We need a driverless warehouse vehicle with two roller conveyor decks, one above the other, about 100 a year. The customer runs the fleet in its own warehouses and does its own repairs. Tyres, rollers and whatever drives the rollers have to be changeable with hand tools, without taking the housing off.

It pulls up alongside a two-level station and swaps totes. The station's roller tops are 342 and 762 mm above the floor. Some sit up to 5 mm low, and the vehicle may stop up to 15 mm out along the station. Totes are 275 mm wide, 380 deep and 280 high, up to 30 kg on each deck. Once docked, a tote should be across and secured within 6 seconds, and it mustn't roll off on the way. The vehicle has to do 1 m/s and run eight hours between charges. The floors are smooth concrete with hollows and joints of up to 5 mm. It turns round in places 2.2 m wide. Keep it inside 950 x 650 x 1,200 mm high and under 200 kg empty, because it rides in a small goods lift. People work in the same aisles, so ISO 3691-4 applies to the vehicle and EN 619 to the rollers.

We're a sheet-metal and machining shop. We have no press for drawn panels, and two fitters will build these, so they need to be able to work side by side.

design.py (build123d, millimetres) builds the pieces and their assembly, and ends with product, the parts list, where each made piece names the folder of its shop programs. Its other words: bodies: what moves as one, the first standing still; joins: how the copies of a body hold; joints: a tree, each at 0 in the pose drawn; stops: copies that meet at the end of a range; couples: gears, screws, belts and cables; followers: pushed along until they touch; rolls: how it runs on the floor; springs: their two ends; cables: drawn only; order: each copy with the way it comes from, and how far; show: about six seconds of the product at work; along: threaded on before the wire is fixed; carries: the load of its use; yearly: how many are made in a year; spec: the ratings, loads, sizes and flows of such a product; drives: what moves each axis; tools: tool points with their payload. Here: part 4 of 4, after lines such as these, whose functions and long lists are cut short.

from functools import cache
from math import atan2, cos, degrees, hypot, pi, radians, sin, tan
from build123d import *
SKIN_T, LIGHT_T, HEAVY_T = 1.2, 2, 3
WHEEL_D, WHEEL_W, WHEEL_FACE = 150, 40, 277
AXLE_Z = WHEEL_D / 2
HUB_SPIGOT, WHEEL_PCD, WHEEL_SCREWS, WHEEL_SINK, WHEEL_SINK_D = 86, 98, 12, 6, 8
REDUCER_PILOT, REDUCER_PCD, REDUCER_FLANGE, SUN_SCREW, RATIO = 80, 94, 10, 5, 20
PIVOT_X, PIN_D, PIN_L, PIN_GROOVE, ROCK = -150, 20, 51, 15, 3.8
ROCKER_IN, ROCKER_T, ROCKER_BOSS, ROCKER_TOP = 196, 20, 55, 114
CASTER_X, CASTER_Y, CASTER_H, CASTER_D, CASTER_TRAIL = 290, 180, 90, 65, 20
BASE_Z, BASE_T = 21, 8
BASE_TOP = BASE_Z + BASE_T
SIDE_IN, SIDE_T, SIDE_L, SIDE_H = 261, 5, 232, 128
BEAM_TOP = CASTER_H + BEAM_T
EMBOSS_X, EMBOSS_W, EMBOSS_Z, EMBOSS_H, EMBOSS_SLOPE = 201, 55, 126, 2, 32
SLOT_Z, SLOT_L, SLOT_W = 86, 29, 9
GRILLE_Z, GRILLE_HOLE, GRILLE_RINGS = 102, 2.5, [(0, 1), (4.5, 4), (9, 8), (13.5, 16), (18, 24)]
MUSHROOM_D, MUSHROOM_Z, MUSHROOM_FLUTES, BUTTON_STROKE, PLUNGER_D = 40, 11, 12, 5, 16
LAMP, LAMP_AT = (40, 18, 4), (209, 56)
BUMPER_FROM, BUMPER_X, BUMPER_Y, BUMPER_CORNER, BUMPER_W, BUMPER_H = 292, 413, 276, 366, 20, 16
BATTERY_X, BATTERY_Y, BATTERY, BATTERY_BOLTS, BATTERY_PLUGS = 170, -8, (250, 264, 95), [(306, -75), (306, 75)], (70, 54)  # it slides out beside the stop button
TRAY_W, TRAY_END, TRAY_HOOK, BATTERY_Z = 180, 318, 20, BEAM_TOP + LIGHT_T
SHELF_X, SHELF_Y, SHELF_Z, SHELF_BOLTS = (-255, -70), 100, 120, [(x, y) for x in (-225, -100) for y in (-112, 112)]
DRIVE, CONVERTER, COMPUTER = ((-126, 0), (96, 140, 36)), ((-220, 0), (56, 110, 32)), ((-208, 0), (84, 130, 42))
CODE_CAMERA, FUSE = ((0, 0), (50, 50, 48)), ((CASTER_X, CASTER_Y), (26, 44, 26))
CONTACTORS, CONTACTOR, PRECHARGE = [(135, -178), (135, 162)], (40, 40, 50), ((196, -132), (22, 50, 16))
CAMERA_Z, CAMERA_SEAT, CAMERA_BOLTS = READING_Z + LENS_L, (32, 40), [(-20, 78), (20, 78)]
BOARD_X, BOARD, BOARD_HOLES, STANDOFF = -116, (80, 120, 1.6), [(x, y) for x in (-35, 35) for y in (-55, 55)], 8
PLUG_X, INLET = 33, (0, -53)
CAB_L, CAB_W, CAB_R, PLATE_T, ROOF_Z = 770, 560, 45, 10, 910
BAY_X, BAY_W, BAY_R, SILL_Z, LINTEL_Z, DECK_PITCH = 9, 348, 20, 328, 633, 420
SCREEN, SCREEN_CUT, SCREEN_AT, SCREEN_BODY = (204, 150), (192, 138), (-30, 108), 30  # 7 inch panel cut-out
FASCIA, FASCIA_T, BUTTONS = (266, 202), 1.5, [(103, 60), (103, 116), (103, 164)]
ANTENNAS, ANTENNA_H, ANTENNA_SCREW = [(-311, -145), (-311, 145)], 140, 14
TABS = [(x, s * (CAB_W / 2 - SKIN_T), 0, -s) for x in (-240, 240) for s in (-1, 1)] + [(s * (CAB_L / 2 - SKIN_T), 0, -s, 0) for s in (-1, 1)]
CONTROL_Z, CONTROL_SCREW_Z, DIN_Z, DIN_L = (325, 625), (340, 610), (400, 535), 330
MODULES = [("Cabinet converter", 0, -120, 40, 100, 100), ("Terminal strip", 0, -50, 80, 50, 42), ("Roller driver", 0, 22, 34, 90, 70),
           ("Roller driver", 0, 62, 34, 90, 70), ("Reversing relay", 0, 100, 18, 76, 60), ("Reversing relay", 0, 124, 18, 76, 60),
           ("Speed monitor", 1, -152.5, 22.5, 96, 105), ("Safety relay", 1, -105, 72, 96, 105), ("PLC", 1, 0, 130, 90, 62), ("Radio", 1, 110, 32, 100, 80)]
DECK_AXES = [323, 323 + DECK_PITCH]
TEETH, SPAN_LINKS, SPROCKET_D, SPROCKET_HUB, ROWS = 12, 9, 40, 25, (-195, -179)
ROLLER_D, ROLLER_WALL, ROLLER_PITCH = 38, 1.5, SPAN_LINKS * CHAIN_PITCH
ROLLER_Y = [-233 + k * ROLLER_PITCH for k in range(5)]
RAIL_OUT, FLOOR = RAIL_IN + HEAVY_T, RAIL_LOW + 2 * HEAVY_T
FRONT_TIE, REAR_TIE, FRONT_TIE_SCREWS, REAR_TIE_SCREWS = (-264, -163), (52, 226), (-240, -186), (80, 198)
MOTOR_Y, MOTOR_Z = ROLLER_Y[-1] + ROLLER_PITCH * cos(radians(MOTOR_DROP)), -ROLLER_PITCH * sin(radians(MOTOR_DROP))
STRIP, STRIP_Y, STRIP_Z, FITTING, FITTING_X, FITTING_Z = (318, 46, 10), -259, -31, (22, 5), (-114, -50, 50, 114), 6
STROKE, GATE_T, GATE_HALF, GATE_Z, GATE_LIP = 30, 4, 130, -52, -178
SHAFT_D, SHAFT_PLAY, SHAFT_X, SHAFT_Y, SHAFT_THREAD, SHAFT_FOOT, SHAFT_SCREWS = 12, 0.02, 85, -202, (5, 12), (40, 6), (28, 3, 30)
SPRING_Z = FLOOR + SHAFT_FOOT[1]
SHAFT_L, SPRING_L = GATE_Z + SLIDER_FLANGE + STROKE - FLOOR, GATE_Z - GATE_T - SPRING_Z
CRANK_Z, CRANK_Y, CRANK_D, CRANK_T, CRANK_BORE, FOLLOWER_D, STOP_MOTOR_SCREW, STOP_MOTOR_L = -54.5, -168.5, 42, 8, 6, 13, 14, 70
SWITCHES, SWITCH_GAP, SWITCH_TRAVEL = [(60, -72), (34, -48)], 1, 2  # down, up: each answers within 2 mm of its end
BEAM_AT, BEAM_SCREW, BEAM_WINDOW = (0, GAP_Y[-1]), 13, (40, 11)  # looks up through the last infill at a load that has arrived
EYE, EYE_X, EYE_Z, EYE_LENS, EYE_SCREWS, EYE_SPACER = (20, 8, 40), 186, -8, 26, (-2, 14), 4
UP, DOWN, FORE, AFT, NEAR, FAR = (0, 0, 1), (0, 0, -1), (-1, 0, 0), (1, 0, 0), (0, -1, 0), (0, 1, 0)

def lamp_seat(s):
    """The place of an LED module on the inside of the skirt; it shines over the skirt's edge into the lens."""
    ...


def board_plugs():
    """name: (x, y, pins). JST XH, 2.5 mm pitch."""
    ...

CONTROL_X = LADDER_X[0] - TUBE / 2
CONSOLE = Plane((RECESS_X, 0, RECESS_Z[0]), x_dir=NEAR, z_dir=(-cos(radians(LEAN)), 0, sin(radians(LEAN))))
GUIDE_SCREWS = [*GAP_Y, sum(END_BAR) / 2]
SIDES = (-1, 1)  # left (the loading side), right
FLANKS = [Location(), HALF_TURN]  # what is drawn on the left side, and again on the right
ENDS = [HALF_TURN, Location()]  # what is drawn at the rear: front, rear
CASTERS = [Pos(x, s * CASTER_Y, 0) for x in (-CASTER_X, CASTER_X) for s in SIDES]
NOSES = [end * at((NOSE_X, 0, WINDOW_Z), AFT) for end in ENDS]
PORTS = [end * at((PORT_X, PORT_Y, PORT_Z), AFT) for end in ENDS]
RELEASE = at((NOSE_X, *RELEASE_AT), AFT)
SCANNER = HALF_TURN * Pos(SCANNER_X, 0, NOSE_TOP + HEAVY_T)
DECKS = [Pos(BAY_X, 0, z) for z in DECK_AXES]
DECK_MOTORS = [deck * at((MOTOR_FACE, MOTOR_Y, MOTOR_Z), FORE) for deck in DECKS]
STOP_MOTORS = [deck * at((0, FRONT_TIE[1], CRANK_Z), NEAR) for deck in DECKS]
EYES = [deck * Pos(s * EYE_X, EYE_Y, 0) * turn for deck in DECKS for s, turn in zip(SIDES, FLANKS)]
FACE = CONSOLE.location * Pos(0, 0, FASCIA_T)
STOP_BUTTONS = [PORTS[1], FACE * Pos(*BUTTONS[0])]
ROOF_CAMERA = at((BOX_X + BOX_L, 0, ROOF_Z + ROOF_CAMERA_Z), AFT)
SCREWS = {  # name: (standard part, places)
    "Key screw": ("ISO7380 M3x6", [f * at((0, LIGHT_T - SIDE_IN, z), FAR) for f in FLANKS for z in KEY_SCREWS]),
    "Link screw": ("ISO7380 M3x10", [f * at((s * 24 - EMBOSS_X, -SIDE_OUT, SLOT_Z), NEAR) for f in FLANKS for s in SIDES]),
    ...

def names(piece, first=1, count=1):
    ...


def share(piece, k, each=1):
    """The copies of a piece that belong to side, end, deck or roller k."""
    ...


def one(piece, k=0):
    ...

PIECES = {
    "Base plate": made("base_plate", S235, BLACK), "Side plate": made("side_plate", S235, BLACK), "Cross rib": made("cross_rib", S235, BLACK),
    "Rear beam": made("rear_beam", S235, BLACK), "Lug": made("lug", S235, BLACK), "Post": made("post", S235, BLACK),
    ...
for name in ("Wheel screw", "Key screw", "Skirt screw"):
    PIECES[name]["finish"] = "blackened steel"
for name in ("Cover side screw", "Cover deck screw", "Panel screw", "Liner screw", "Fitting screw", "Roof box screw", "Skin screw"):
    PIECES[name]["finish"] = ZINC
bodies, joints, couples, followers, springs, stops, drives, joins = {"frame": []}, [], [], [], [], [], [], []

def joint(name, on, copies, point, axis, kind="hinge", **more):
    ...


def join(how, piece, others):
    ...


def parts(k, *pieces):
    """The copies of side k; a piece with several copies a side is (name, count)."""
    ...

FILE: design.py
FIXED_DRIVE = ("Reducer carrier", ("Hub bearing inner", 2), "Motor housing", "Motor stator", ("Motor bearing", 2), "Motor brake", "Motor encoder")
HUB = ("Reducer hub", ("Hub bearing outer", 2), "Hub seal")
SIDE_NAMES, DECK_NAMES = ("left", "right"), ("lower", "upper")
for k, (side, s) in enumerate(zip(SIDE_NAMES, SIDES)):
    rocker, wheel, axle = f"{side} rocker", f"{side} wheel", (0, s * (WHEEL_FACE - WHEEL_W / 2), AXLE_Z)
    joint(rocker, "frame", parts(k, "Rocker arm", "Caster pad", "Caster plate", ("Bush", 2), ("Front caster screw", 4), ("Reducer screw", 6), ("Servo screw", 4), "Reducer plug", *FIXED_DRIVE),
          (PIVOT_X, s * (ROCKER_IN + ROCKER_T / 2), AXLE_Z), FAR, range=[-ROCK, ROCK], holds_by="load")  # the floor sets it
    stops += [{"joint": rocker, "at": angle, "between": [one("Rocker arm", k), buffer]} for angle, buffer in zip((-ROCK, ROCK), share("Buffer", k, 2))]
    joint(wheel, rocker, parts(k, "Wheel rim", "Tread", ("Wheel screw", WHEEL_SCREWS), *HUB), axle, NEAR)
    joint(f"{side} rotor", rocker, parts(k, "Motor rotor", "Reducer sun", "Sun set screw"), axle, NEAR)
    couples.append({"follows": f"{side} rotor", "drive": wheel, "ratio": -RATIO, "between": parts(k, "Reducer sun", "Reducer hub"), "unit": True})
    drives.append({"joint": wheel, "by": parts(k, "Motor stator", "Motor rotor"), "rated": 23, "peak": 68, "speed": 900, "brake": True})
    join("weld", one("Rocker arm", k), share("Caster pad", k))
    join("press", one("Rocker arm", k), share("Bush", k, 2))
    join("press", one("Reducer carrier", k), share("Reducer plug", k))
    join("overmould", one("Tread", k), share("Wheel rim", k))

CASTER_NAMES = [f"{end} {side} caster" for end in ("front", "rear") for side in SIDE_NAMES]
for k, (name, place) in enumerate(zip(CASTER_NAMES, CASTERS)):
    x, y, _ = place.position
    joint(f"{name} swivel", f"{SIDE_NAMES[k]} rocker" if k < 2 else "frame", share("Caster fork", k), (x, y, 75), UP)
    joint(name, f"{name} swivel", share("Caster wheel", k), (x + CASTER_TRAIL, y, CASTER_D / 2), NEAR)

for k, (end, place) in enumerate(zip(("rear", "front"), STOP_BUTTONS)):
    joint(f"{end} stop button", "frame", share("Stop mushroom", k), place.position, -Plane(place).z_dir, "slide", range=[0, BUTTON_STROKE], holds_by=parts(k, "Stop button", "Stop mushroom"))

COUNT = len(ROLLER_Y)
for k, (deck, z) in enumerate(zip(DECK_NAMES, DECK_AXES)):
    conveyor, stop, crank = f"{deck} conveyor", f"{deck} load stop", f"{deck} stop crank"
    joint(conveyor, "frame", parts(k, "Deck motor shaft", "Motor sprocket", "Sprocket set screw"), (BAY_X + ROWS[0], MOTOR_Y, z + MOTOR_Z), AFT)
    drives.append({"joint": conveyor, "by": parts(k, "Deck motor", "Deck motor shaft"), "rated": 4.5, "peak": 6, "speed": 600})
    driver = conveyor, one("Motor sprocket", k)
    for i in reversed(range(COUNT)):
        n, roller = k * COUNT + i, f"{deck} roller {i + 1}"
        joint(roller, "frame", parts(n, "Roller tube", "Sprocket head", "End cap", ("Roller bearing outer", 2)), (BAY_X, ROLLER_Y[i], z), AFT)
        couples.append({"follows": roller, "drive": driver[0], "between": [one("Sprocket head", n), driver[1]], "belt": one("Chain", n)})
        driver = roller, one("Sprocket head", n)
        for cup, outer in zip(parts(n, "Sprocket head", "End cap"), share("Roller bearing outer", n, 2)):
            join("press", cup, [one("Roller tube", n), outer])
    joint(crank, "frame", parts(k, "Stop motor shaft", "Crank", "Crank set screw", "Cam follower"), (BAY_X, CRANK_Y, z + CRANK_Z), NEAR, range=[0, 180])
    drives.append({"joint": crank, "by": parts(k, "Stop motor", "Stop motor shaft"), "rated": 1.5, "peak": 3, "speed": 180, "brake": True})
    joint(stop, "frame", parts(k, "Stop carrier", "Mouth strip", ("Mouth fitting", 4), ("Fitting screw", 4), "Linear bearing", "Floating bearing", ("Slider screw", 4)),
          (BAY_X, SHAFT_Y, z + GATE_Z), UP, "slide", range=[0, STROKE])
    followers.append({"joint": stop, "between": parts(k, "Stop carrier", "Cam follower"), "toward": 1})
    springs += [{"copy": copy, "from": ["frame", [BAY_X + s * SHAFT_X, SHAFT_Y, z + SPRING_Z]], "to": [stop, [BAY_X + s * SHAFT_X, SHAFT_Y, z + SPRING_Z + SPRING_L]]}
                for s, copy in zip(SIDES, share("Stop spring", k, 2))]

PANELS = [["Port panel-1", "Plain panel-1"], ["Stop panel-1", "Plain panel-2"]]  # front, rear
# MIG fillets on the chassis and the tube frame, TIG on the skin, spot welds on its tabs.
join("weld", "Base plate-1", names("Side plate", 1, 2) + names("Cross rib", 1, 2) + ["Rear beam-1"] + names("Lug", 1, 4) + names("Post", 1, 4) + names("Port bracket", 1, 2))
join("weld", "Battery tray-1", ["Cross rib-2", "Rear beam-1"])
for k in range(2):
    for upright in share("Upright", k, 2):
        join("weld", upright, share("Ladder rail", k, 2))
    join("crimp", one("Upright", k), share("Rivet nut", k, 2))
    join("press", one("Access infill", k), share("Blanking plug", k, 2))
    join("weld", one("Cross tube", k), ["Upright-2", "Upright-4"])
    join("weld", one("Recess cheek", k), ["Recess-1", "Skin-1"])
    cover = ("Front cover-1", "Rear cover-1")[k]
    join("glue", cover, PANELS[k])
    for lens, panel in zip(parts(k, "Port lens", "Plain lens"), PANELS[k]):
        join("glue", lens, [panel])
    join("glue", one("Skirt", k), share("Lamp", k, 2))
    for i, pad in enumerate(share("Cover pad", k, 4)):
        join("glue", pad, [one("Nose bracket", k) if i % 2 else one("Side plate", (i // 2 + k + 1) % 2)])
join("weld", "Skin-1", ["Roof-1", "Recess-1"] + names("Skin tab", 1, len(TABS)))
join("weld", "Liner-1", ["Liner back-1"])
join("weld", "Hood-1", ["Bay back-1"])
join("weld", "Roof box-1", ["Roof box front-1", "Roof box back-1"])
join("glue", "Base plate-1", names("Bumper edge", 1, 2))
join("glue", "Front cover-1", ["Scanner plate-1"])
join("glue", "Rear cover-1", ["Breaker well-1"])
join("press", "Charging socket-1", ["Socket cap-1"])
for k in range(4):
    join("crimp", one("Upright", k), share("Rivet nut", 4 + k))
join("press", "Top plate-1", names("Dowel", 1, 2))
join("press", "Roof-1", ["Small grommet-1"])
join("press", "Cabinet plate-1", ["Grommet-1"])
CLINCHED = {  # sheet: [(nuts or standoffs, the side they come from)]
    "Shelf-1": [(names("Standoff", 1, 4) + names("Shelf nut", 1, 2), DOWN)], "Control plate-1": [(names("DIN nut", 1, 4), AFT)],
    "Camera bracket-1": [(names("Code camera nut", 1, 2), DOWN), (names("Camera bracket nut", 1, 2), AFT)],
    "Skin-1": [(names("Panel nut", 1, 4), AFT)], "Roof-1": [(names("Roof nut", 1, 8), DOWN)], "Roof box back-1": [(names("Camera nut", 1, 2), FORE)],
    **{one("Skin tab", i): [(share("Tab nut", i), UP)] for i in range(len(TABS))},
}
for k in range(2):
    CLINCHED[one("Nose bracket", k)] = [(share("Nose nut", k, 2), DOWN)]
    CLINCHED[one("Motor bracket", k)] = [(share("Bracket nut", k, 4), UP)]
    for n, (s, rail, channel) in enumerate(zip(SIDES, ("Front rail", "Rear rail"), ("Mouth tie", "Motor tie")), 2 * k):
        CLINCHED[one(rail, k)] = [(share("Rail nut", n, 4), (-s, 0, 0)), (share("Guide nut", n, len(GUIDE_SCREWS)), DOWN)]
        CLINCHED[one(channel, k)] = [(share("Tie nut", n, 4), UP)]
        CLINCHED[one("Liner angle", n)] = [(share("Liner nut", n, 2), (s, 0, 0))]
for sheet, rows in CLINCHED.items():
    join("press", sheet, [copy for copies, _ in rows for copy in copies])  # clinched: the sheet flows into an undercut

MODULE_COPIES = [one(name, [m[0] for m in MODULES[:i]].count(name)) for i, (name, *_) in enumerate(MODULES)]
for copy, (_, rail, *_) in zip(MODULE_COPIES, MODULES):
    join("clamp", copy, share("DIN rail", rail))


# ---------------------------------------------------------------- order of assembly
def put(copies, way=None, travel=60):
    copies = [copies] if isinstance(copies, str) else copies
    return {"put": copies, "from": list(way), "travel": travel} if way else {"put": copies}


def all_of(name):
    return names(name, 1, len(SCREWS[name][1]))


def group(name, steps, way=None, travel=60, path=None):
    return [{"group": name, "steps": steps}, {"put": [f"@{name}"], "path": path} if path else put(f"@{name}", way, travel)]


def clinched(sheet):
    return [put(sheet), *[put(copies, way, 15) for copies, way in CLINCHED[sheet]]]


def with_nuts(sheet, way=None, travel=60, path=None):
    return group(f"{sheet} with its nuts", clinched(sheet), way, travel, path)


def rocker_steps(k, s):
    out, back = (0, s, 0), (0, -s, 0)
    return group(f"{SIDE_NAMES[k]} rocker unit", [
        put(one("Rocker arm", k)), put(one("Caster pad", k), DOWN),
        put(one("Bush", 2 * k), back, 20), put(one("Bush", 2 * k + 1), out, 20),
        put(parts(k, "Reducer carrier", ("Hub bearing inner", 2), "Reducer sun", *HUB), out), put(share("Reducer screw", k, 6), back),
        put(parts(k, "Motor rotor", *FIXED_DRIVE[2:]), back), put(share("Servo screw", k, 4), back, 160), put(one("Sun set screw", k), DOWN), put(one("Reducer plug", k), DOWN, 20),
        put(parts(k, "Caster plate", "Caster fork", "Caster wheel"), DOWN), put(share("Front caster screw", k, 4), DOWN, 30),
    ], path=[[0, 0, 44], [0, -20 * s, 0], [0, 0, 220]]) + [
        put(one("Rocker pin", k), out, 100), {"put": share("Keeper", k), "path": [[0, 0, -3], [0, 14 * s, 0], [0, 0, 150]]}, put(share("Keeper screw", k, 2), out, 70),
        *group(f"{SIDE_NAMES[k]} wheel unit", [put(one("Wheel rim", k)), {"put": share("Tread", k), "in_place": "poured"}], out),
        put(share("Wheel screw", k, WHEEL_SCREWS), out, 30)]


def nose_steps(k, unit):
    out, back = (FORE, AFT) if k == 0 else (AFT, FORE)
    release = [put("Brake release-1", out), put("Ring nut-6", back, 50)] * k
    return group(("front nose", "rear nose")[k], [
        *clinched(one("Nose bracket", k)), put(unit, out), put(share("Nose unit screw", k, 2), back, 20), put([one("Cover pad", 4 * k + i) for i in (1, 3)], UP, 20), *release,
    ], path=[[0, 0, 5], [8 * out[0], 0, 0], [0, 0, 25], [130 * out[0], 0, 0]]) + [put(share("Nose screw", k, 2), UP, 120)]


def cover_steps(k):
    out, back = (FORE, AFT) if k == 0 else (AFT, FORE)
    return group(("front cover unit", "rear cover unit")[k], [
        put(("Front cover-1", "Rear cover-1")[k]), put(PANELS[k], back, 40), put(parts(k, "Port lens", "Plain lens"), out, 30),
        put("Breaker well-1", AFT, 110) if k else put("Scanner plate-1", UP, 20),
    ], out, 430) + [put(one("Cover side screw", 2 * k + i), (0, s * (2 * k - 1), 0), 30) for i, s in enumerate(SIDES)] + [put(share("Cover deck screw", k, 2), UP, 30)]


def roller_steps(n):
    near, far = ([one("Roller bearing inner", 2 * n + i), one("Roller bearing outer", 2 * n + i)] for i in range(2))
    return group(f"roller unit {n + 1}", [put(one("Sprocket head", n)), put(near, AFT, 20), put(one("Roller tube", n), AFT, 30), put(one("Roller axle", n), AFT, 420),
                                          *group(f"roller cap {n + 1}", [put(one("End cap", n)), put(far, FORE, 20)], AFT, 30)], UP, 70)


def deck_steps(k):
    name = DECK_NAMES[k]
    return group(f"{name} deck", [
        *group(f"{name} stop unit", [
            *clinched(one("Mouth tie", k)), put(parts(k, "Stop motor", "Stop motor shaft"), FAR), put(share("Stop motor screw", k, 2), NEAR, 20),
            {"put": share("Crank", k), "path": [[0, -15, 0], [0, 0, 90]]}, put(one("Crank set screw", k), UP, 30),
            put(share("End switch", k, 2), FAR, 40), put(share("Mouth beam spacer", k, 4), NEAR, 20), put(parts(k, "Mouth receiver", "Mouth emitter"), NEAR, 20), put(share("Mouth beam screw", k, 4), FAR, 20),
            put(share("Stop shaft", k, 2), UP, 90), put(share("Shaft foot screw", k, 6), DOWN, 30), put(share("Stop spring", k, 2), UP, 90),
            *group(f"{name} stop", [put(one("Stop carrier", k)), put(parts(k, "Linear bearing", "Floating bearing"), UP), put(share("Slider screw", k, 4), UP, 20),
                                    put(one("Mouth strip", k), NEAR), put(share("Mouth fitting", k, 4), NEAR), put(share("Fitting screw", k, 4), NEAR, 30)], UP, 100),
            {"put": share("Cam follower", k), "path": [[0, -9, 0], [0, 0, 100]]},
            put(share("Stop washer", k, 2), UP), put(share("Shaft top screw", k, 2), UP)]),
        put(one("Chain shield", k), UP, 120),
        *group(f"{name} drive unit", [
            *clinched(one("Motor bracket", k)), put(parts(k, "Deck motor", "Deck motor shaft"), AFT), put(share("Gearmotor screw", k, 4), FORE, 50),
            put(one("Motor sprocket", k), FORE), put(one("Sprocket set screw", k), FAR, 30), *with_nuts(one("Motor tie", k), DOWN, 130), put(share("Bracket screw", k, 4), DOWN, 20),
            put(one("Beam sensor", k), UP), put(share("Beam screw", k, 2), UP)], DOWN, 130),
        put(share("Shield screw", k, 2), UP, 80), *with_nuts(one("Rear rail", k), AFT), put(share("Tie screw", 2 * k + 1, 4), DOWN, 20),
        *with_nuts(one("Front rail", k), path=[[0, 0, -3], [-60, 0, 0]]), put(share("Tie screw", 2 * k, 4), DOWN, 20),
        # From here on every piece goes in from above, and comes out again through the bay once the liner or the hood is off.
        *[step for i in range(COUNT) for step in roller_steps(k * COUNT + i)],
        put(share("Axle screw", 2 * k + 1, COUNT), AFT, 17), put(share("Axle screw", 2 * k, COUNT), FORE, 17),
        *[{"put": [chain], "in_place": "wound"} for chain in share("Chain", k, COUNT)],  # each closed by its connecting link, between two rollers
        put(one("Chain guard", k), UP, 110), put(parts(k, ("Roller infill", 3), "Access infill"), UP), put(parts(k, "Front guide", "Rear guide"), UP), put(one("End bar", k), UP),
        *[step for angle in share("Liner angle", k, 2) for step in with_nuts(angle, UP)], put(share("Guide screw", k, 2 * len(GUIDE_SCREWS)), UP),
    ], UP, 720) + [put(share("Rail screw", 2 * k, 4), FORE, 40), put(share("Rail screw", 2 * k + 1, 4), AFT, 40), put(share("Deck shim", k, 2), UP, 110)]


def liner_screws(k):
    return [put(share("Liner screw", 2 * k, 2), AFT, 20), put(share("Liner screw", 2 * k + 1, 2), FORE, 20)]


OUT, IN = tuple(CONSOLE.z_dir), tuple(-CONSOLE.z_dir)
order = [
    put("Base plate-1"), put(names("Lug", 1, 4), UP), put(names("Cross rib", 1, 2), UP), put("Rear beam-1", UP), put(names("Post", 1, 4), UP), put(names("Side plate", 1, 2), UP),
    put("Battery tray-1", UP), put(names("Port bracket", 1, 2), UP),
    *[step for k, s in enumerate(SIDES) for step in ({"put": share("Optical link", k), "path": [[0, -14 * s, 0], [0, 0, 150]]}, put(share("Link screw", k, 2), (0, s, 0), 20))],
    put("Speaker-1", NEAR, 30), put(all_of("Speaker screw"), FAR, 20), put(names("Buffer", 1, 4), UP),
    *[put(parts(k, "Caster plate", "Caster fork", "Caster wheel"), DOWN, 100) for k in (2, 3)], put(all_of("Rear caster screw"), DOWN, 30), put(names("Caster nut", 1, 8), UP, 30),
    *[step for k, s in enumerate(SIDES) for step in rocker_steps(k, s)],
    put(names("Cover key", 1, 2), UP), *[put(share("Key screw", k, 2), (0, -s, 0), 20) for k, s in enumerate(SIDES)],
    *group("code camera unit", [*clinched("Camera bracket-1"), put("Code camera-1", UP), put(all_of("Camera screw"), UP)], UP, 150), put(all_of("Camera bracket screw"), FORE, 30),
    put(["Servo drive-1", "Chassis converter-1", "Precharge resistor-1", "Main fuse-1", *names("Contactor", 1, 2)], UP, 150), put(all_of("Case screw") + names("Short case screw", 1, 2), UP, 150),
    *group("shelf unit", [*clinched("Shelf-1"), put(["IO board-1", "Computer-1"], UP), put(all_of("Board screw") + names("Short case screw", 3, 2), UP)], UP, 150),
    put(all_of("Shelf screw"), UP, 150),
    *[step for k, out in enumerate((FORE, AFT)) for step in (
        put(one("Bumper edge", k), out, 130),
        *[put([one("Skirt spacer", 2 * k + i), one("Cover pad", 4 * k + 2 * i)], (0, s * (2 * k - 1), 0), 20) for i, s in enumerate(SIDES)],
        put(one("Skirt", k), out, 350), *[put(one("Skirt screw", 2 * k + i), (0, s * (2 * k - 1), 0), 20) for i, s in enumerate(SIDES)],
        put(share("Lamp", k, 2), UP, 120))],
    put("Charging socket-1", FORE), put("Ring nut-1", AFT, 30), put(["Stop button-1", "Stop mushroom-1"], AFT), put("Ring nut-2", FORE, 38),
    # The chassis is finished while a driver still reaches it from above. Covers and battery come out again with the cabinet in place.
    put("Battery-1", AFT, 380), put(all_of("Battery screw"), UP, 120),
    *nose_steps(0, "Depth camera-1"), *nose_steps(1, ["Charge block-1", *names("Charge contact", 1, 2)]),
    *group("scanner unit", [put("Scanner foot-1"), put(["Scanner base-1", "Scanner head-1"], UP), put(all_of("Scanner screw"), DOWN, 20)], UP), put(all_of("Scanner foot screw"), UP, 100),
    *group("top plate unit", [put("Top plate-1"), put(names("Dowel", 1, 2), UP, 30)], UP), put(all_of("Post screw"), UP, 40),
    *cover_steps(0), *cover_steps(1), put("Socket cap-1", FORE, 30),
    *group("cabinet", [
        put("Cabinet plate-1"), put("Grommet-1", UP, 20), put(all_of("Rest screw"), UP, 30),
        *group("tube frame", [put(["Ladder rail-1"]), put(names("Upright", 1, 2), UP), put("Ladder rail-2", FORE), put(names("Cross tube", 1, 2), FAR),
                              put(["Upright-4"], NEAR), put("Ladder rail-3", DOWN), put("Upright-3", AFT), put("Ladder rail-4", AFT)], UP),
        put(names("Rivet nut", 1, 4), FORE, 20), put(names("Rivet nut", 5, 2), AFT, 20), put(names("Rivet nut", 7, 2), FORE, 20),
        put(names("Frame washer", 1, 8), UP, 40), put(all_of("Frame screw"), UP),
        *deck_steps(0), *[put(share(piece, k, 2), way, 30) for k, way in enumerate((AFT, FORE)) for piece in ("Rest sleeve", "Rest sleeve screw")], *deck_steps(1),
        *group("controls", [*clinched("Control plate-1"), put(names("DIN rail", 1, 2), FORE), put(all_of("DIN screw"), FORE, 20), *[put(copy, FAR, 340) for copy in MODULE_COPIES]], FORE),  # they snap on from the front
        put(all_of("Control plate screw"), FORE, 30),
        *group("skin unit", [
            *clinched("Skin-1"), put("Recess-1", AFT), put(names("Recess cheek", 1, 2), AFT),
            *[step for tab in names("Skin tab", 1, len(TABS)) for step in with_nuts(tab, DOWN)], *with_nuts("Roof-1", UP), put("Small grommet-1", UP, 20),
            put("Fascia-1", FORE), put(["Screen-1", "Screen glass-1"], OUT, 80), put(["Stop button-2", "Stop mushroom-2", "Start button-1", "Reset button-1"], OUT, 80),
            put(names("Ring nut", 3, 3) + names("Screen clamp", 1, 4), IN, 50), put(all_of("Clamp screw"), IN, 20),
            put(names("Antenna", 1, 2), UP), put(all_of("Antenna screw"), UP, 150),
            *group("roof box unit", [put("Roof box-1"), put("Roof box front-1", DOWN, 120), *with_nuts("Roof box back-1", DOWN, 120),
                                     put("Roof camera-1", AFT), put(all_of("Roof camera screw"), AFT, 40)], UP),
            put(all_of("Roof box screw"), UP, 120)], UP, 720),
        put(all_of("Skin screw"), DOWN, 30)], UP),
    put(all_of("Module screw"), UP, 720),  # on a long driver, through both decks
    put(names("Blanking plug", 1, 4), UP, 20),
    *group("liner unit", [put("Liner-1"), put("Liner back-1", FAR)], NEAR, 560), *liner_screws(0),
    *group("hood unit", [put("Hood-1"), put("Bay back-1", FAR)], UP, 300), *liner_screws(1),
    put("Service panel-1", FORE), put(all_of("Panel screw"), FORE, 20),
]

# ---------------------------------------------------------------- cables
# Supply rails
#   The green button wakes the battery, and shuts it down when held; its breaker, in the rear hump's well, isolates it. Its charge ports are dead until a charger answers.
#   48 V traction: battery (24 Ah, 60 A peak), 40 A fuse, right contactor, left contactor, servo drive; 10 mm2 cores.
#     The right contactor closes first and charges the drive through 33 ohm (1.6 A at most); the left one bridges the resistor 0.5 s later.
#   48 V auxiliary: 15 A fuse, chassis converter, and on through the trunk to the cabinet's terminal strip; 2.5 mm2 cores, 9 A at most.
#   24 V chassis: chassis converter, 6 A, for the IO board (3 A fuse) and the computer, which feeds the scanner and the cameras.
#   24 V cabinet: cabinet converter, 10 A, fused on the terminal strip, for PLC, radio, screen, safety relay and speed monitor.
#   24 V decks: through two instant contacts of the safety relay and back to the strip, 8 A, for roller drivers and reversing relays.
#   24 V safe: a pulse-tested output of the safety relay, in a lead of its own, for each contactor coil (0.2 A) and for each brake (0.3 A).
#     A brake's output switches both poles and clamps the coil, and its lead holds no other core: no single short keeps a brake open.
# Stops: all are wired to the safety relay, and none passes the computer, the PLC or the IO board
#   The speed monitor reads both encoders on leads of its own. It allows 1.1 m/s ahead, 0.3 m/s docking, and 0.1 m/s backing or at a corner when turning on the spot.
#   By speed and direction the relay picks the scanner's field: 0.8 m ahead, 0.2 m docking and turning, none backing, so the vehicle can back off an obstacle.
#   A stop button or the field cuts the decks at once and opens the drive's quick-stop input: 1.5 m/s2, watched by the speed monitor.
#   The relay drops both channels of the safe torque off, both contactors and the brakes at standstill, or when the ramp is 0.1 s late.
#   A bumper or a speed over its limit drops them at once. The relay resets only when both contactors' mirror contacts have closed.
#   The tyres' grip lets the brakes give 2 m/s2. From 1.1 m/s a stop takes 0.54 m, and 0.71 m if the ramp fails.
#   From 0.1 m/s it takes 8.5 mm. The bumper leads the cover by 13 mm and the mushroom by 9, and the cabinet by 9 or more over the middle 424 mm.
#   The cabinet's corners overhang the bumper by up to 12 mm. The drive is therefore held to a push of 190 N there, and halts when it stalls:
#   7 N m a wheel backing, and 12 N m turning on the spot, which swings the loaded casters round from rest.
#   Loaded, the brakes alone give 3.7 m/s2 at most, and the frame keeps its rear casters down to 4.2; empty, 4.0 against 5.7.
#   The release button is a two-channel input of the relay, which then frees the brakes for 30 s with the torque off.
#   A stop button, or pushing faster than 0.3 m/s, applies them again. A flat battery wakes on the hand charger.
# Drivers and inputs
#   Wheel motors: servo drive, 2 x 30 A peak. Encoders: servo drive and speed monitor. Brakes: safety relay. Lamps, speaker, data links: IO board.
#   CAN joins computer, servo drive and battery at the IO board, which carries both terminators of 120 ohm.
#   Roller motors and Hall sensors: roller drivers, 8 A. Stop motors: reversing relays, 3 A. Mouth beams, load sensors, end switches, start button: PLC.
#   A load stop rises, and the vehicle leaves, only while that deck's mouth beam is clear.
#   Stop, reset and release buttons, bumpers, scanner fields, contactors: safety relay. Scanner data and three cameras: computer. Antennas and screen: radio.
RED, JACKET, SIGNAL, ORANGE = "#c0281e rubber", "black rubber", "#8d9096 rubber", "#e0761c rubber"
BEND = 4  # diameters


def lead(d, finish, start, end, corners, moves=None):
    """A cable from socket to socket, each (point, way out), round the corners. moves: the body that carries its last socket."""
    points = [Vector(p) for p in (start[0], *corners, end[0])]
    ways = [(b - a).normalized() for a, b in zip(points, points[1:])]
    through = [(points[0], ways[0])]
    for corner, before, after in zip(points[1:], ways, ways[1:]):
        for point, way in ((corner - before * BEND * d, before), (corner + after * BEND * d, after)):
            if (point - through[-1][0]).dot(way) > 2.5:
                through.append((point, way))
    if moves or (points[-1] - through[-1][0]).dot(ways[-1]) < 2.5:
        through.pop()
    bodies_on_way = ["frame"] * len(through) + [moves or "frame"]
    return {"d": d, "finish": finish, "through": [[body, [round(v, 1) for v in point], [round(v, 3) for v in way]] for body, (point, way) in zip(bodies_on_way, through + [(points[-1], ways[-1])])]}


def lying(d, finish, *points):
    """A cable that lies loose, smooth through the points."""
    points = [Vector(p) for p in points]
    ways = [(b - a).normalized() for a, b in zip(points[:1] + points, points[1:] + points[-1:])]
    return {"d": d, "finish": finish, "through": [["frame", list(point), [round(v, 3) for v in way]] for point, way in zip(points, ways)]}


def battery_socket(x):
    return (BATTERY_X + BATTERY_PLUGS[0] + x, BATTERY_Y + BATTERY[1] / 2 + 14, BATTERY_Z + BATTERY_PLUGS[1]), FAR


def stud(case, y):
    (x, middle), size = case
    return (x, middle + y, (BEAM_TOP if case is FUSE else BASE_TOP) + size[2] + 6), UP


def lug(case, y):
    """A second lead on a stud, leaving it sideways."""
    (x, y, z), _ = stud(case, y)
    return (x + 5, y, z - 3), AFT


def top_socket(case, x, y):
    middle, size = case
    return (middle[0] + x, middle[1] + y, BASE_TOP + size[2] + 4), UP


def computer_socket(place, s=0):
    """In its front at y = place, or in side s at that x from its middle."""
    (x, _), (length, width, _) = COMPUTER
    return ((x + place, s * (width / 2 + 4), SHELF_Z + 24), (0, s, 0)) if s else ((x - length / 2 - 4, place, SHELF_Z + 12), FORE)


def plug(name):
    x, y = board_plugs()[name][:2] if name else INLET
    return (BOARD_X + x, y, SHELF_Z - LIGHT_T + STANDOFF + BOARD[2]), UP


def from_board(d, name, z, end, corners):
    """A lead that rises from its plug on the IO board to height z. A corner without its y keeps the plug's."""
    (x, y, _), _ = start = plug(name)
    return lead(d, SIGNAL, start, end, [(x, y, z)] + [(cx, y if cy is None else cy, cz) for cx, cy, cz in corners])


def servo_socket(s, behind):
    return (0, s * (ROCKER_IN - behind), AXLE_Z + 40), UP


def socket_on(place, point, way):
    return tuple((place * Pos(*point)).position), way


def terminal(copy, row, k):
    """Terminal k of a module's upper (1) or lower (-1) row."""
    _, rail, y, width, height, depth = MODULES[MODULE_COPIES.index(copy)]
    return (CONTROL_X - LIGHT_T - depth + 14, y + 6 * k - 3 * (width // 6 - 1), DIN_Z[rail] + row * (height / 2 - 6)), FORE


LEFT_CONTACTOR, RIGHT_CONTACTOR = [(middle, CONTACTOR) for middle in CONTACTORS]
STRIP_1, PLC_1, SAFETY_1, MONITOR_1, RADIO_1, SUPPLY_1 = "Terminal strip-1", "PLC-1", "Safety relay-1", "Speed monitor-1", "Radio-1", "Cabinet converter-1"
cables = [
    # Traction and charging
    lead(6, RED, battery_socket(-14), stud(FUSE, -14), [(226, 214, 152), (290, 214, 152), (290, 166, 152)]),
    lead(6, RED, stud(FUSE, 14), stud(RIGHT_CONTACTOR, -11),
         [(290, 194, 152), (222, 194, 152), (222, 194, 102), (222, 242, 102), (136, 242, 102), (136, 242, 150), (136, 152, 150)]),
    lead(6, RED, stud(RIGHT_CONTACTOR, 11), stud(LEFT_CONTACTOR, -11), [(135, 173, 112), (36, 173, 112), (36, -189, 112), (135, -189, 112)]),
    lead(6, RED, stud(LEFT_CONTACTOR, 11), top_socket(DRIVE, -34, -12), [(135, -167, 164), (-32, -167, 164), (-32, -167, 112), (-32, -12, 112), (-160, -12, 112)]),
    lead(3, RED, lug(LEFT_CONTACTOR, -11), stud(PRECHARGE, -17), [(168, -189, 82), (168, -149, 82), (196, -149, 82)]),
    lead(3, RED, stud(PRECHARGE, 17), lug(LEFT_CONTACTOR, 11), [(196, -115, 82), (160, -115, 82), (160, -167, 82)]),
    lead(6, JACKET, battery_socket(30), top_socket(DRIVE, -34, 12),
         [(270, 184, 152), (220, 184, 152), (220, 184, 100), (36, 184, 100), (36, 184, 164), (36, 12, 164), (-40, 12, 164), (-40, 12, 112), (-160, 12, 112)]),
    lead(7, JACKET, socket_on(NOSES[1], (0, 0, 0), FORE), battery_socket(-30),
         [(282, 0, 78), (282, 90, 78), (338, 90, 78), (338, 146, 78), (338, 146, 134), (210, 146, 134), (210, 146, 78), (210, 202, 78), (210, 202, 152)]),
    lead(6, JACKET, socket_on(PORTS[0], (0, 10, -20), UP), battery_socket(0),
         [(-364, -152, 128), (-364, -100, 128), (32, -100, 128), (32, 132, 128), (160, 132, 128), (160, 132, 76), (160, 232, 76), (312, 232, 76), (312, 232, 152), (312, 164, 152), (240, 164, 152)]),
    # Wheel motors: power, encoder to the drive, encoder to the speed monitor, brake
    lead(7, JACKET, top_socket(DRIVE, 34, -52), servo_socket(-1, 77),
         [(-92, -52, 112), (-34, -52, 112), (-34, -52, 172), (-90, -52, 172), (-90, -118, 172), (0, -118, 172)], "left rocker"),
    lead(5, SIGNAL, top_socket(DRIVE, 34, -28), servo_socket(-1, 136),
         [(-92, -28, 112), (-40, -28, 112), (-40, -94, 112), (-40, -94, 160), (-40, -60, 160), (0, -60, 160)], "left rocker"),
    lead(4, SIGNAL, terminal(MONITOR_1, -1, 1), servo_socket(-1, 146),
         [(-350, -152, 493), (-350, -152, 270), (-350, 8, 270), (-257, 8, 270), (-257, 8, 176), (-220, -42, 180), (-60, -42, 180), (-30, -50, 180), (0, -50, 180)], "left rocker"),
    lead(4, JACKET, terminal(SAFETY_1, -1, 0), servo_socket(-1, 112),
         [(-344, -138, 493), (-344, -138, 250), (-344, 3, 250), (-274, 3, 250), (-274, 3, 170), (-274, -36, 170), (-230, -70, 170), (-130, -70, 170), (-100, -76, 146), (-60, -76, 146), (-24, -84, 146), (0, -84, 146)], "left rocker"),
    lead(7, JACKET, top_socket(DRIVE, 34, 52), servo_socket(1, 77), [(-92, 52, 108), (-32, 52, 108), (-32, 119, 108), (-92, 119, 108), (-92, 119, 168), (0, 119, 168)], "right rocker"),
    lead(5, SIGNAL, top_socket(DRIVE, 34, 28), servo_socket(1, 136),
         [(-92, 28, 94), (-132, 28, 94), (-132, -20, 94), (-64, -20, 94), (-64, -20, 160), (-64, 60, 160), (0, 60, 160)], "right rocker"),
    lead(4, SIGNAL, terminal(MONITOR_1, -1, 0), servo_socket(1, 146),
         [(-356, -158, 493), (-356, -158, 280), (-356, 13, 280), (-250, 13, 280), (-250, 13, 176), (-212, 50, 178), (0, 50, 178)], "right rocker"),
    lead(4, JACKET, terminal(SAFETY_1, 1, 10), servo_socket(1, 112),
         [(-364, -78, 577), (-364, -78, 260), (-364, 12, 260), (-267, 12, 260), (-267, 12, 178), (-262, 46, 178), (-226, 72, 178), (-130, 72, 170), (-100, 76, 156), (-24, 84, 156), (0, 84, 156)], "right rocker"),
    # Auxiliary supply
    lead(4, RED, ((FUSE[0][0] - FUSE[1][0] / 2, FUSE[0][1], BEAM_TOP + 16), FORE), top_socket(CONVERTER, 0, 24),
         [(252, 180, 112), (252, 128, 112), (164, 128, 112), (164, 128, 148), (-64, 128, 148), (-64, 24, 148), (-64, 24, 108), (-220, 24, 108)]),
    lead(4, JACKET, top_socket(DRIVE, -34, 36), top_socket(CONVERTER, 0, 38), [(-160, 36, 86), (-160, 70, 86), (-220, 70, 86), (-220, 38, 86)]),
    lead(7, JACKET, top_socket(CONVERTER, 0, 8), terminal(STRIP_1, -1, 11),
         [(-220, 8, 112), (-302, 8, 112), (-302, 106, 112), (-246, 106, 112), (-246, 106, 172), (-246, -2, 172), (-246, -2, 326), (-246, 54, 326), (-306, 54, 326), (-306, -20, 326), (-306, -20, 382)]),
    lead(5, JACKET, top_socket(CONVERTER, 0, -38), plug(None), [(-220, -38, 104), (-220, -92, 104), (-64, -92, 104), (-64, -92, 164), (-64, -52, 164), (-116, -52, 164)]),
    lead(5, JACKET, top_socket(CONVERTER, 0, -20), computer_socket(-44), [(-220, -20, 92), (-274, -20, 92), (-274, 20, 92), (-274, 20, 132), (-274, -44, 132)]),
    # Navigation and buses
    lead(5, SIGNAL, socket_on(SCANNER, (0, -3, 0), DOWN), computer_socket(26), [(-331, 3, 88), (-331, -40, 88), (-288, -40, 88), (-288, -40, 132), (-288, 26, 132)]),
    lead(4, SIGNAL, socket_on(NOSES[0], (0, 0, 0), AFT), computer_socket(-24), [(-306, 0, 78), (-306, 32, 78), (-274, 32, 78), (-274, -24, 78), (-274, -24, 132)]),
    lead(5, SIGNAL, ((*CODE_CAMERA[0], CAMERA_Z + CODE_CAMERA[1][2] + 6), UP), computer_socket(28, -1),
         [(0, 0, 192), (0, -92, 192), (-180, -92, 192), (-180, -92, 144)]),
    lead(4, SIGNAL, socket_on(ROOF_CAMERA, (0, 0, 0), FORE), computer_socket(-18, -1),
         [(298, 0, 944), (298, 0, 646), (74, 0, 646), (74, 36, 646), (-296, 36, 646), (-296, 36, 446), (-296, -2, 446), (-296, -2, 240), (-260, -2, 240), (-260, -2, 144), (-260, -86, 144), (-226, -86, 144)]),
    lead(5, SIGNAL, computer_socket(-18, 1), terminal(RADIO_1, -1, 4),
         [(-226, 90, 144), (-186, 90, 144), (-186, 90, 184), (-242, 90, 184), (-242, 8, 184), (-242, 8, 320), (-242, 162, 320), (-242, 162, 492), (-326, 162, 492), (-326, 122, 492)]),
    from_board(4, "computer bus", 148, computer_socket(20, 1), [(-112, None, 148), (-112, 88, 144), (-188, 88, 144)]),
    from_board(4, "drive bus", 154, top_socket(DRIVE, -34, -44), [(-149, -44, 154), (-64, -44, 154), (-64, -44, 108), (-160, -44, 108)]),
    from_board(4, "battery bus", 192, battery_socket(16), [(-83, 156, 192), (256, 156, 192), (256, 156, 152)]),
    # Safety circuit
    lead(3, JACKET, terminal(MONITOR_1, 1, 1), terminal(SAFETY_1, 1, 3), [(-336, -152, 577), (-336, -152, 616), (-336, -120, 616), (-336, -120, 577)]),
    lead(4, JACKET, socket_on(PORTS[1], (0, 10, -34), UP), terminal(SAFETY_1, -1, 2),
         [(350, 152, 128), (312, 152, 128), (312, 152, 192), (-64, 152, 192), (-64, -12, 192), (-248, -12, 192), (-248, -12, 244), (-248, -126, 244), (-376, -126, 244), (-376, -126, 493)]),
    lead(4, JACKET, socket_on(FACE, (*BUTTONS[0], -40), AFT), terminal(SAFETY_1, 1, 0),
         [(-304, -103, 701), (-304, -103, 636), (-348, -138, 636), (-348, -138, 577)]),
    lead(3, JACKET, socket_on(FACE, (*BUTTONS[2], -36), AFT), terminal(SAFETY_1, 1, 1), [(-296, -103, 805), (-296, -132, 805), (-332, -132, 805), (-332, -132, 577)]),
    lead(3, JACKET, terminal(SAFETY_1, 1, 2), terminal(PLC_1, 1, 0), [(-332, -126, 577), (-332, -126, 604), (-332, -60, 604), (-332, -60, 574)]),
    lead(4, JACKET, terminal(SAFETY_1, -1, 3), ((CONTACTORS[0][0] + 24, CONTACTORS[0][1], BASE_TOP + 36), AFT),
         [(-336, -120, 493), (-336, -120, 240), (-336, -16, 240), (-256, -16, 240), (-256, -16, 192), (-188, -16, 192), (-188, -178, 192), (176, -178, 192), (176, -178, 65)]),  # coil and mirror contact
    lead(4, JACKET, terminal(SAFETY_1, -1, 5), ((CONTACTORS[1][0] + 24, CONTACTORS[1][1], BASE_TOP + 36), AFT),
         [(-340, -108, 493), (-340, -108, 236), (-340, 16, 236), (-256, 16, 236), (-256, 16, 192), (-256, 80, 192), (-132, 80, 192), (-132, 162, 192), (176, 162, 192), (176, 162, 65)]),
    lead(4, JACKET, terminal(SAFETY_1, -1, 7), top_socket(DRIVE, -34, 52),
         [(-336, -96, 493), (-336, -96, 368), (-264, -96, 368), (-264, -12, 368), (-264, -12, 112), (-160, -12, 112), (-160, 52, 112)]),  # quick stop, torque limit and safe torque off
    lead(4, JACKET, terminal(SAFETY_1, -1, 8), socket_on(SCANNER, (0, 3, 0), DOWN),
         [(-336, -90, 493), (-336, -90, 424), (-268, -90, 424), (-268, -3, 424), (-268, -3, 112), (-331, -3, 112)]),  # field outputs and field choice
    lead(3, JACKET, terminal(SAFETY_1, -1, 9), socket_on(ENDS[0], (BUMPER_X - BUMPER_W - 7, 110, BASE_TOP + 4), UP),
         [(-332, -84, 493), (-332, -84, 452), (-332, -12, 452), (-332, -12, 236), (-268, -12, 236), (-268, -12, 120), (-268, -110, 120), (-386, -110, 120)]),
    lead(3, JACKET, terminal(SAFETY_1, -1, 10), socket_on(ENDS[1], (BUMPER_X - BUMPER_W - 7, 110, BASE_TOP + 4), UP),
         [(-336, -78, 493), (-336, -78, 432), (-256, -78, 432), (-256, -4, 432), (-256, -4, 156), (-256, 96, 156), (-256, 96, 128), (12, 96, 128), (12, 140, 128), (348, 140, 128), (348, 110, 128), (348, 110, 56), (386, 110, 56)]),
    lead(3, JACKET, terminal(SAFETY_1, -1, 11), socket_on(RELEASE, (0, 0, -36), FORE),
         [(-332, -72, 493), (-332, 0, 493), (-332, 0, 444), (-252, 0, 444), (-252, 0, 188), (-252, -32, 188), (-24, -32, 188), (-24, -32, 134), (-24, -154, 134), (60, -154, 134), (100, -154, 118), (340, -154, 118), (340, -154, 70), (340, -116, 70), (312, -116, 70), (312, -64, 70)]),
    # Lamps, speaker, data links
    from_board(3, "front left lamp", 140, socket_on(ENDS[0] * lamp_seat(1), (0, 0, LAMP[2]), AFT),
               [(-135, None, 140), (-135, -132, 140), (-135, -132, 84), (-352, -132, 84), (-352, -205, 84), (-352, -205, 56)]),
    from_board(3, "front right lamp", 140, socket_on(ENDS[0] * lamp_seat(-1), (0, 0, LAMP[2]), AFT),
               [(-135, None, 140), (-135, 108, 140), (-135, 108, 56), (-352, 108, 56), (-352, 205, 56)]),
    from_board(3, "rear right lamp", 140, socket_on(ENDS[1] * lamp_seat(1), (0, 0, LAMP[2]), FORE),
               [(-48, None, 140), (-48, 132, 140), (188, 132, 140), (188, 132, 100), (360, 132, 100), (360, 205, 100), (360, 205, 56)]),
    from_board(3, "rear left lamp", 172, socket_on(ENDS[1] * lamp_seat(-1), (0, 0, LAMP[2]), FORE),
               [(36, None, 172), (36, -160, 172), (36, -160, 124), (348, -160, 124), (348, -205, 124), (348, -205, 56)]),
    from_board(3, "speaker", 156, ((-EMBOSS_X, SIDE_IN - 20, GRILLE_Z), NEAR), [(-120, None, 156), (-120, 220, 140), (-120, 228, 102), (-201, 228, 102)]),
    from_board(3, "left link", 146, socket_on(FLANKS[0], (-EMBOSS_X, 8 - SIDE_IN, SLOT_Z + 11), UP), [(-120, None, 146), (-120, -253, 140), (-120, -253, 112), (-201, -253, 112)]),
    from_board(3, "right link", 184, socket_on(FLANKS[1], (-EMBOSS_X, 8 - SIDE_IN, SLOT_Z + 11), UP),
               [(-100, None, 184), (-100, 140, 184), (156, 140, 184), (156, 236, 184), (201, 236, 184), (201, 253, 124)]),  # inboard of the rocker, and out behind the wheel
    # Cabinet supply
    lead(5, JACKET, terminal(STRIP_1, -1, 1), terminal(SUPPLY_1, -1, 1), [(-346, -80, 382), (-346, -80, 316), (-346, -128, 316), (-346, -128, 356)]),
    lead(5, JACKET, terminal(SUPPLY_1, 1, 1), terminal(STRIP_1, 1, 0), [(-354, -128, 444), (-354, -128, 484), (-354, -86, 484), (-354, -86, 420)]),
    lead(3, JACKET, terminal(STRIP_1, 1, 2), terminal(SAFETY_1, -1, 1), [(-332, -74, 419), (-332, -74, 448), (-332, -132, 448), (-332, -132, 493)]),
    lead(3, JACKET, terminal(STRIP_1, 1, 4), terminal(PLC_1, -1, 0), [(-300, -62, 420), (-300, -36, 420), (-300, -36, 496), (-300, -60, 496)]),
    lead(3, JACKET, terminal(STRIP_1, 1, 6), socket_on(FACE, (SCREEN_AT[0] + 30, SCREEN_AT[1] - 44, -SCREEN_BODY), AFT),
         [(-284, -50, 419), (-284, -50, 492), (-284, 0, 492), (-316, 0, 492), (-316, 0, 707)]),
    lead(3, JACKET, terminal(STRIP_1, 1, 8), terminal(RADIO_1, -1, 0), [(-286, -38, 420), (-286, -38, 458), (-286, 98, 458), (-318, 98, 458), (-318, 98, 492)]),
    # Lower deck
    lead(4, JACKET, terminal(STRIP_1, 1, 12), terminal("Roller driver-1", 1, 1), [(-312, -14, 420), (-312, -14, 388), (-312, 48, 388), (-312, 48, 440), (-312, 16, 440)]),
    lead(3, JACKET, terminal(STRIP_1, -1, 7), terminal("Reversing relay-1", -1, 0),
         [(-280, -44, 382), (-280, -44, 406), (-280, -10, 406), (-304, -10, 406), (-304, -10, 368), (-304, 94, 368)]),
    lead(3, SIGNAL, terminal(PLC_1, -1, 6), terminal("Roller driver-1", 1, 4), [(-308, -24, 496), (-308, 34, 496), (-308, 34, 440)]),
    lead(3, SIGNAL, terminal(PLC_1, -1, 15), terminal("Reversing relay-1", 1, 1), [(-304, 30, 496), (-304, 30, 432), (-304, 100, 432)]),
    lead(6, ORANGE, terminal("Roller driver-1", -1, 2), socket_on(DECK_MOTORS[0], (0, 0, -100), AFT),
         [(-320, 22, 362), (-320, 22, 330), (-320, 234, 330), (-320, 234, 284), (-32, 234, 284), (-32, 184, 280)]),
    lead(4, JACKET, terminal("Reversing relay-1", -1, 2), socket_on(STOP_MOTORS[0], (0, 0, -STOP_MOTOR_L), FAR),
         [(-302, 106, 368), (-302, 106, 268), (-302, 244, 268), (56, 244, 268), (56, -30, 268), (9, -30, 268)]),
    lead(3, SIGNAL, terminal(PLC_1, 1, 5), socket_on(DECKS[0], (SWITCHES[0][0], FRONT_TIE[1] + 22, SWITCHES[0][1]), FAR),
         [(-308, -30, 574), (-308, 80, 574), (-308, 80, 274), (-308, 232, 274), (69, 232, 274), (69, -84, 274), (69, -110, 251)]),
    lead(3, SIGNAL, terminal(PLC_1, 1, 7), socket_on(DECKS[0], (SWITCHES[1][0], FRONT_TIE[1] + 22, SWITCHES[1][1]), FAR),
         [(-304, -18, 574), (-304, 24, 574), (-304, 24, 410), (-304, 248, 410), (-304, 248, 277), (43, 248, 277), (43, 120, 275)]),
    lead(3, SIGNAL, terminal(PLC_1, 1, 9), socket_on(EYES[0], (0, 0, EYE_Z), DOWN),
         [(-290, -6, 574), (-290, -6, 598), (-290, -180, 598), (-290, -180, 296), (-290, -272, 296), (-177, -272, 296)]),
    lead(3, SIGNAL, terminal(PLC_1, 1, 8), socket_on(EYES[1], (0, 0, EYE_Z), DOWN),
         [(-284, -12, 574), (-284, -12, 604), (-284, -186, 604), (-284, -186, 270), (-284, -272, 270), (195, -272, 270)]),

    lead(3, SIGNAL, terminal(PLC_1, 1, 11), socket_on(DECKS[0], (BEAM_AT[0], BEAM_AT[1] + 7, FLOOR + 14), FAR),
         [(-296, 6, 574), (-296, 6, 480), (-248, 6, 480), (-248, 240, 480), (-248, 240, 284), (-20, 240, 284), (-20, 130, 284), (-20, 130, 252), (9, 130, 252)]),
    # Upper deck
    lead(4, JACKET, terminal(STRIP_1, 1, 10), terminal("Roller driver-2", 1, 1), [(-318, -26, 420), (-318, -26, 388), (-318, 56, 388), (-318, 56, 440)]),
    lead(3, JACKET, terminal(STRIP_1, -1, 5), terminal("Reversing relay-2", -1, 0), [(-304, -56, 382), (-304, -56, 406), (-304, 118, 406), (-304, 118, 368)]),
    lead(3, SIGNAL, terminal(PLC_1, -1, 10), terminal("Roller driver-2", 1, 4), [(-308, 0, 496), (-308, 0, 520), (-308, 74, 520), (-308, 74, 440)]),
    lead(3, SIGNAL, terminal(PLC_1, -1, 19), terminal("Reversing relay-2", 1, 1), [(-300, 54, 496), (-300, 54, 462), (-300, 124, 462), (-300, 124, 432)]),
    lead(6, ORANGE, terminal("Roller driver-2", -1, 2), socket_on(DECK_MOTORS[1], (0, 0, -100), AFT),
         [(-338, 62, 361), (-338, 62, 470), (-236, 62, 470), (-236, 236, 470), (-236, 236, 700), (-32, 236, 700), (-32, 184, 700)]),
    lead(4, JACKET, terminal("Reversing relay-2", -1, 2), socket_on(STOP_MOTORS[1], (0, 0, -STOP_MOTOR_L), FAR),
         [(-312, 130, 368), (-312, 130, 648), (-312, 14, 648), (10, 14, 648), (10, 14, 688)]),
    lead(3, SIGNAL, terminal(PLC_1, 1, 13), socket_on(DECKS[1], (SWITCHES[0][0], FRONT_TIE[1] + 22, SWITCHES[0][1]), FAR),
         [(-300, 18, 574), (-300, 18, 644), (70, 18, 644), (70, -72, 644), (70, -72, 672)]),
    lead(3, SIGNAL, terminal(PLC_1, 1, 15), socket_on(DECKS[1], (SWITCHES[1][0], FRONT_TIE[1] + 22, SWITCHES[1][1]), FAR),
         [(-300, 30, 574), (-300, 30, 648), (44, 30, 648), (44, 30, 696)]),
    lead(3, SIGNAL, terminal(PLC_1, 1, 17), socket_on(EYES[2], (0, 0, EYE_Z), DOWN),
         [(-290, 42, 574), (-290, 42, 620), (-290, -272, 620), (-290, -272, 716), (-177, -272, 716)]),
    lead(3, SIGNAL, terminal(PLC_1, 1, 18), socket_on(EYES[3], (0, 0, EYE_Z), DOWN),
         [(-284, 48, 574), (-284, 48, 626), (-284, -272, 626), (-260, -272, 690), (195, -272, 690)]),
    lead(3, SIGNAL, terminal(PLC_1, 1, 19), socket_on(DECKS[1], (BEAM_AT[0], BEAM_AT[1] + 7, FLOOR + 14), FAR),
         [(-302, 54, 574), (-302, 54, 640), (-260, 24, 640), (-30, 24, 640), (-30, 24, 690), (-30, 112, 690), (9, 112, 672)]),
    # Console and antennas
    lead(3, JACKET, terminal(PLC_1, 1, 2), socket_on(FACE, (BUTTONS[1][0] - 4, BUTTONS[1][1], -36), AFT), [(-302, -48, 574), (-302, -48, 758), (-302, -98, 758)]),
    lead(4, SIGNAL, terminal(PLC_1, -1, 17), terminal(RADIO_1, -1, 2), [(-322, 42, 496), (-322, 42, 460), (-322, 110, 460), (-322, 110, 492)]),
    lead(4, SIGNAL, terminal(RADIO_1, 1, 2), socket_on(FACE, (SCREEN_AT[0] - 30, SCREEN_AT[1] - 44, -SCREEN_BODY), AFT),
         [(-328, 110, 580), (-328, 110, 706), (-296, 110, 706), (-296, 60, 706)]),
    lead(4, JACKET, terminal(RADIO_1, 1, 0), ((*ANTENNAS[0], ROOF_Z), DOWN), [(-356, 98, 580), (-356, 98, 668), (-356, -144, 668), (-356, -144, 858), (-310, -144, 858)]),
    lead(4, JACKET, terminal(RADIO_1, 1, 4), ((*ANTENNAS[1], ROOF_Z), DOWN), [(-376, 122, 580), (-376, 178, 580), (-376, 178, 876), (-376, 146, 876), (-310, 146, 876)]),
    # Deck supply through the safety relay
    lead(4, RED, terminal(STRIP_1, -1, 3), terminal(SAFETY_1, -1, 4), [(-344, -68, 381), (-344, -114, 381), (-344, -114, 493)]),
    lead(4, RED, terminal(SAFETY_1, -1, 6), terminal(STRIP_1, -1, 9), [(-344, -102, 493), (-344, -32, 493), (-344, -32, 381)]),
    # Wake line
    lead(3, JACKET, socket_on(FACE, (BUTTONS[1][0] + 4, BUTTONS[1][1], -36), AFT), battery_socket(42),
         [(-296, -106, 758), (-296, -44, 758), (-296, -44, 372), (-244, -44, 372), (-244, -8, 372), (-244, -8, 188), (38, -8, 188), (38, 164, 188), (282, 164, 188), (282, 164, 152)]),
    # A network lead lies on the roof, with a plug at each end
    lying(6, "#5a3a78 rubber", (-288, -290, 827), (-281, -296, 868), (-268, -290, 906), (-260, -250, 926), (-258, -150, 930), (-252, -62, 932), (-231, 8, 926), (-196, 70, 916),
          (-206, 150, 914), (-256, 186, 914), (-322, 200, 914), (-368, 176, 916), (-376, 110, 914), (-358, 40, 914), (-316, 8, 914), (-264, -12, 914), (-206, -14, 914),
          (-182, 22, 914), (-206, 52, 914), (-250, 20, 921), (-298, -30, 922), (-348, -76, 922), (-367, -156, 922), (-338, -216, 922), (-290, -206, 920), (-244, -164, 916),
          (-222, -70, 920), (-203, -6, 946), (-184, 4, 1000), (-176, 4, 1044), (-164, 4, 1064)),
    lying(13, JACKET, (-288, -290, 827), (-290, -288, 805)), lying(11, "chrome", (-290, -288, 805), (-291, -287, 792)),
    lying(13, JACKET, (-164, 4, 1064), (-150, 4, 1069)), lying(11, "chrome", (-150, 4, 1069), (-141, 4, 1072)),
    lying(3, "brass", (-186, -264, BASE_Z), (-187, -264, 12), (-195, -264, 3), (-210, -264, 1.6)),
]

product = {
    "name": "Double-layer roller conveyor AGV", "yearly": 100, "pieces": PIECES, "bodies": bodies, "joins": joins, "joints": joints, "stops": stops,
    "couples": couples, "followers": followers, "springs": springs, "drives": drives, "cables": cables, "order": order,
    "rolls": {"along": list(FORE), "wheels": [[f"{side} wheel", one("Tread", k)] for k, side in enumerate(SIDE_NAMES)] + [[name, one("Caster wheel", k)] for k, name in enumerate(CASTER_NAMES)]},
    # A load rolls on all the rollers of its deck: it needs 0.6 N m and slips at 2.9. Each tool point is fixed on top of the middle roller
    "tools": [{"on": one("Roller tube", k * COUNT + 2), "at": [BAY_X, ROLLER_Y[2], z + ROLLER_D / 2], "payload_kg": 30} for k, z in enumerate(DECK_AXES)],
    "carries": [{"on": share("Roller tube", k, COUNT), "newtons": 300} for k in range(2)],
    "show": [
        {"move": {"lower stop crank": 180, "upper stop crank": 180}, "seconds": 0.8},
        {"move": {"roll": 600}, "seconds": 1.5},
        {"move": {"lower stop crank": 0, "upper stop crank": 0}, "seconds": 0.8},
        {"move": {"lower conveyor": 900, "upper conveyor": -900}, "seconds": 1.8, "steady": True},
        {"move": {"lower stop crank": 180, "upper stop crank": 180}, "seconds": 0.8},
        {"move": {"roll": 0}, "seconds": 1.5},
    ],
    "spec": {"size": [2 * BUMPER_X, CAB_W, 1059], "grams": 160000, "volts": 48, "run_hours": 8,
             "loads": [{"on": "Stop carrier-1", "newtons": 600, "way": list(NEAR), "at": [BAY_X, STRIP_Y + GATE_T, DECK_AXES[0] + FITTING_Z]}]},  # 30 kg at 0.2 m/s
}
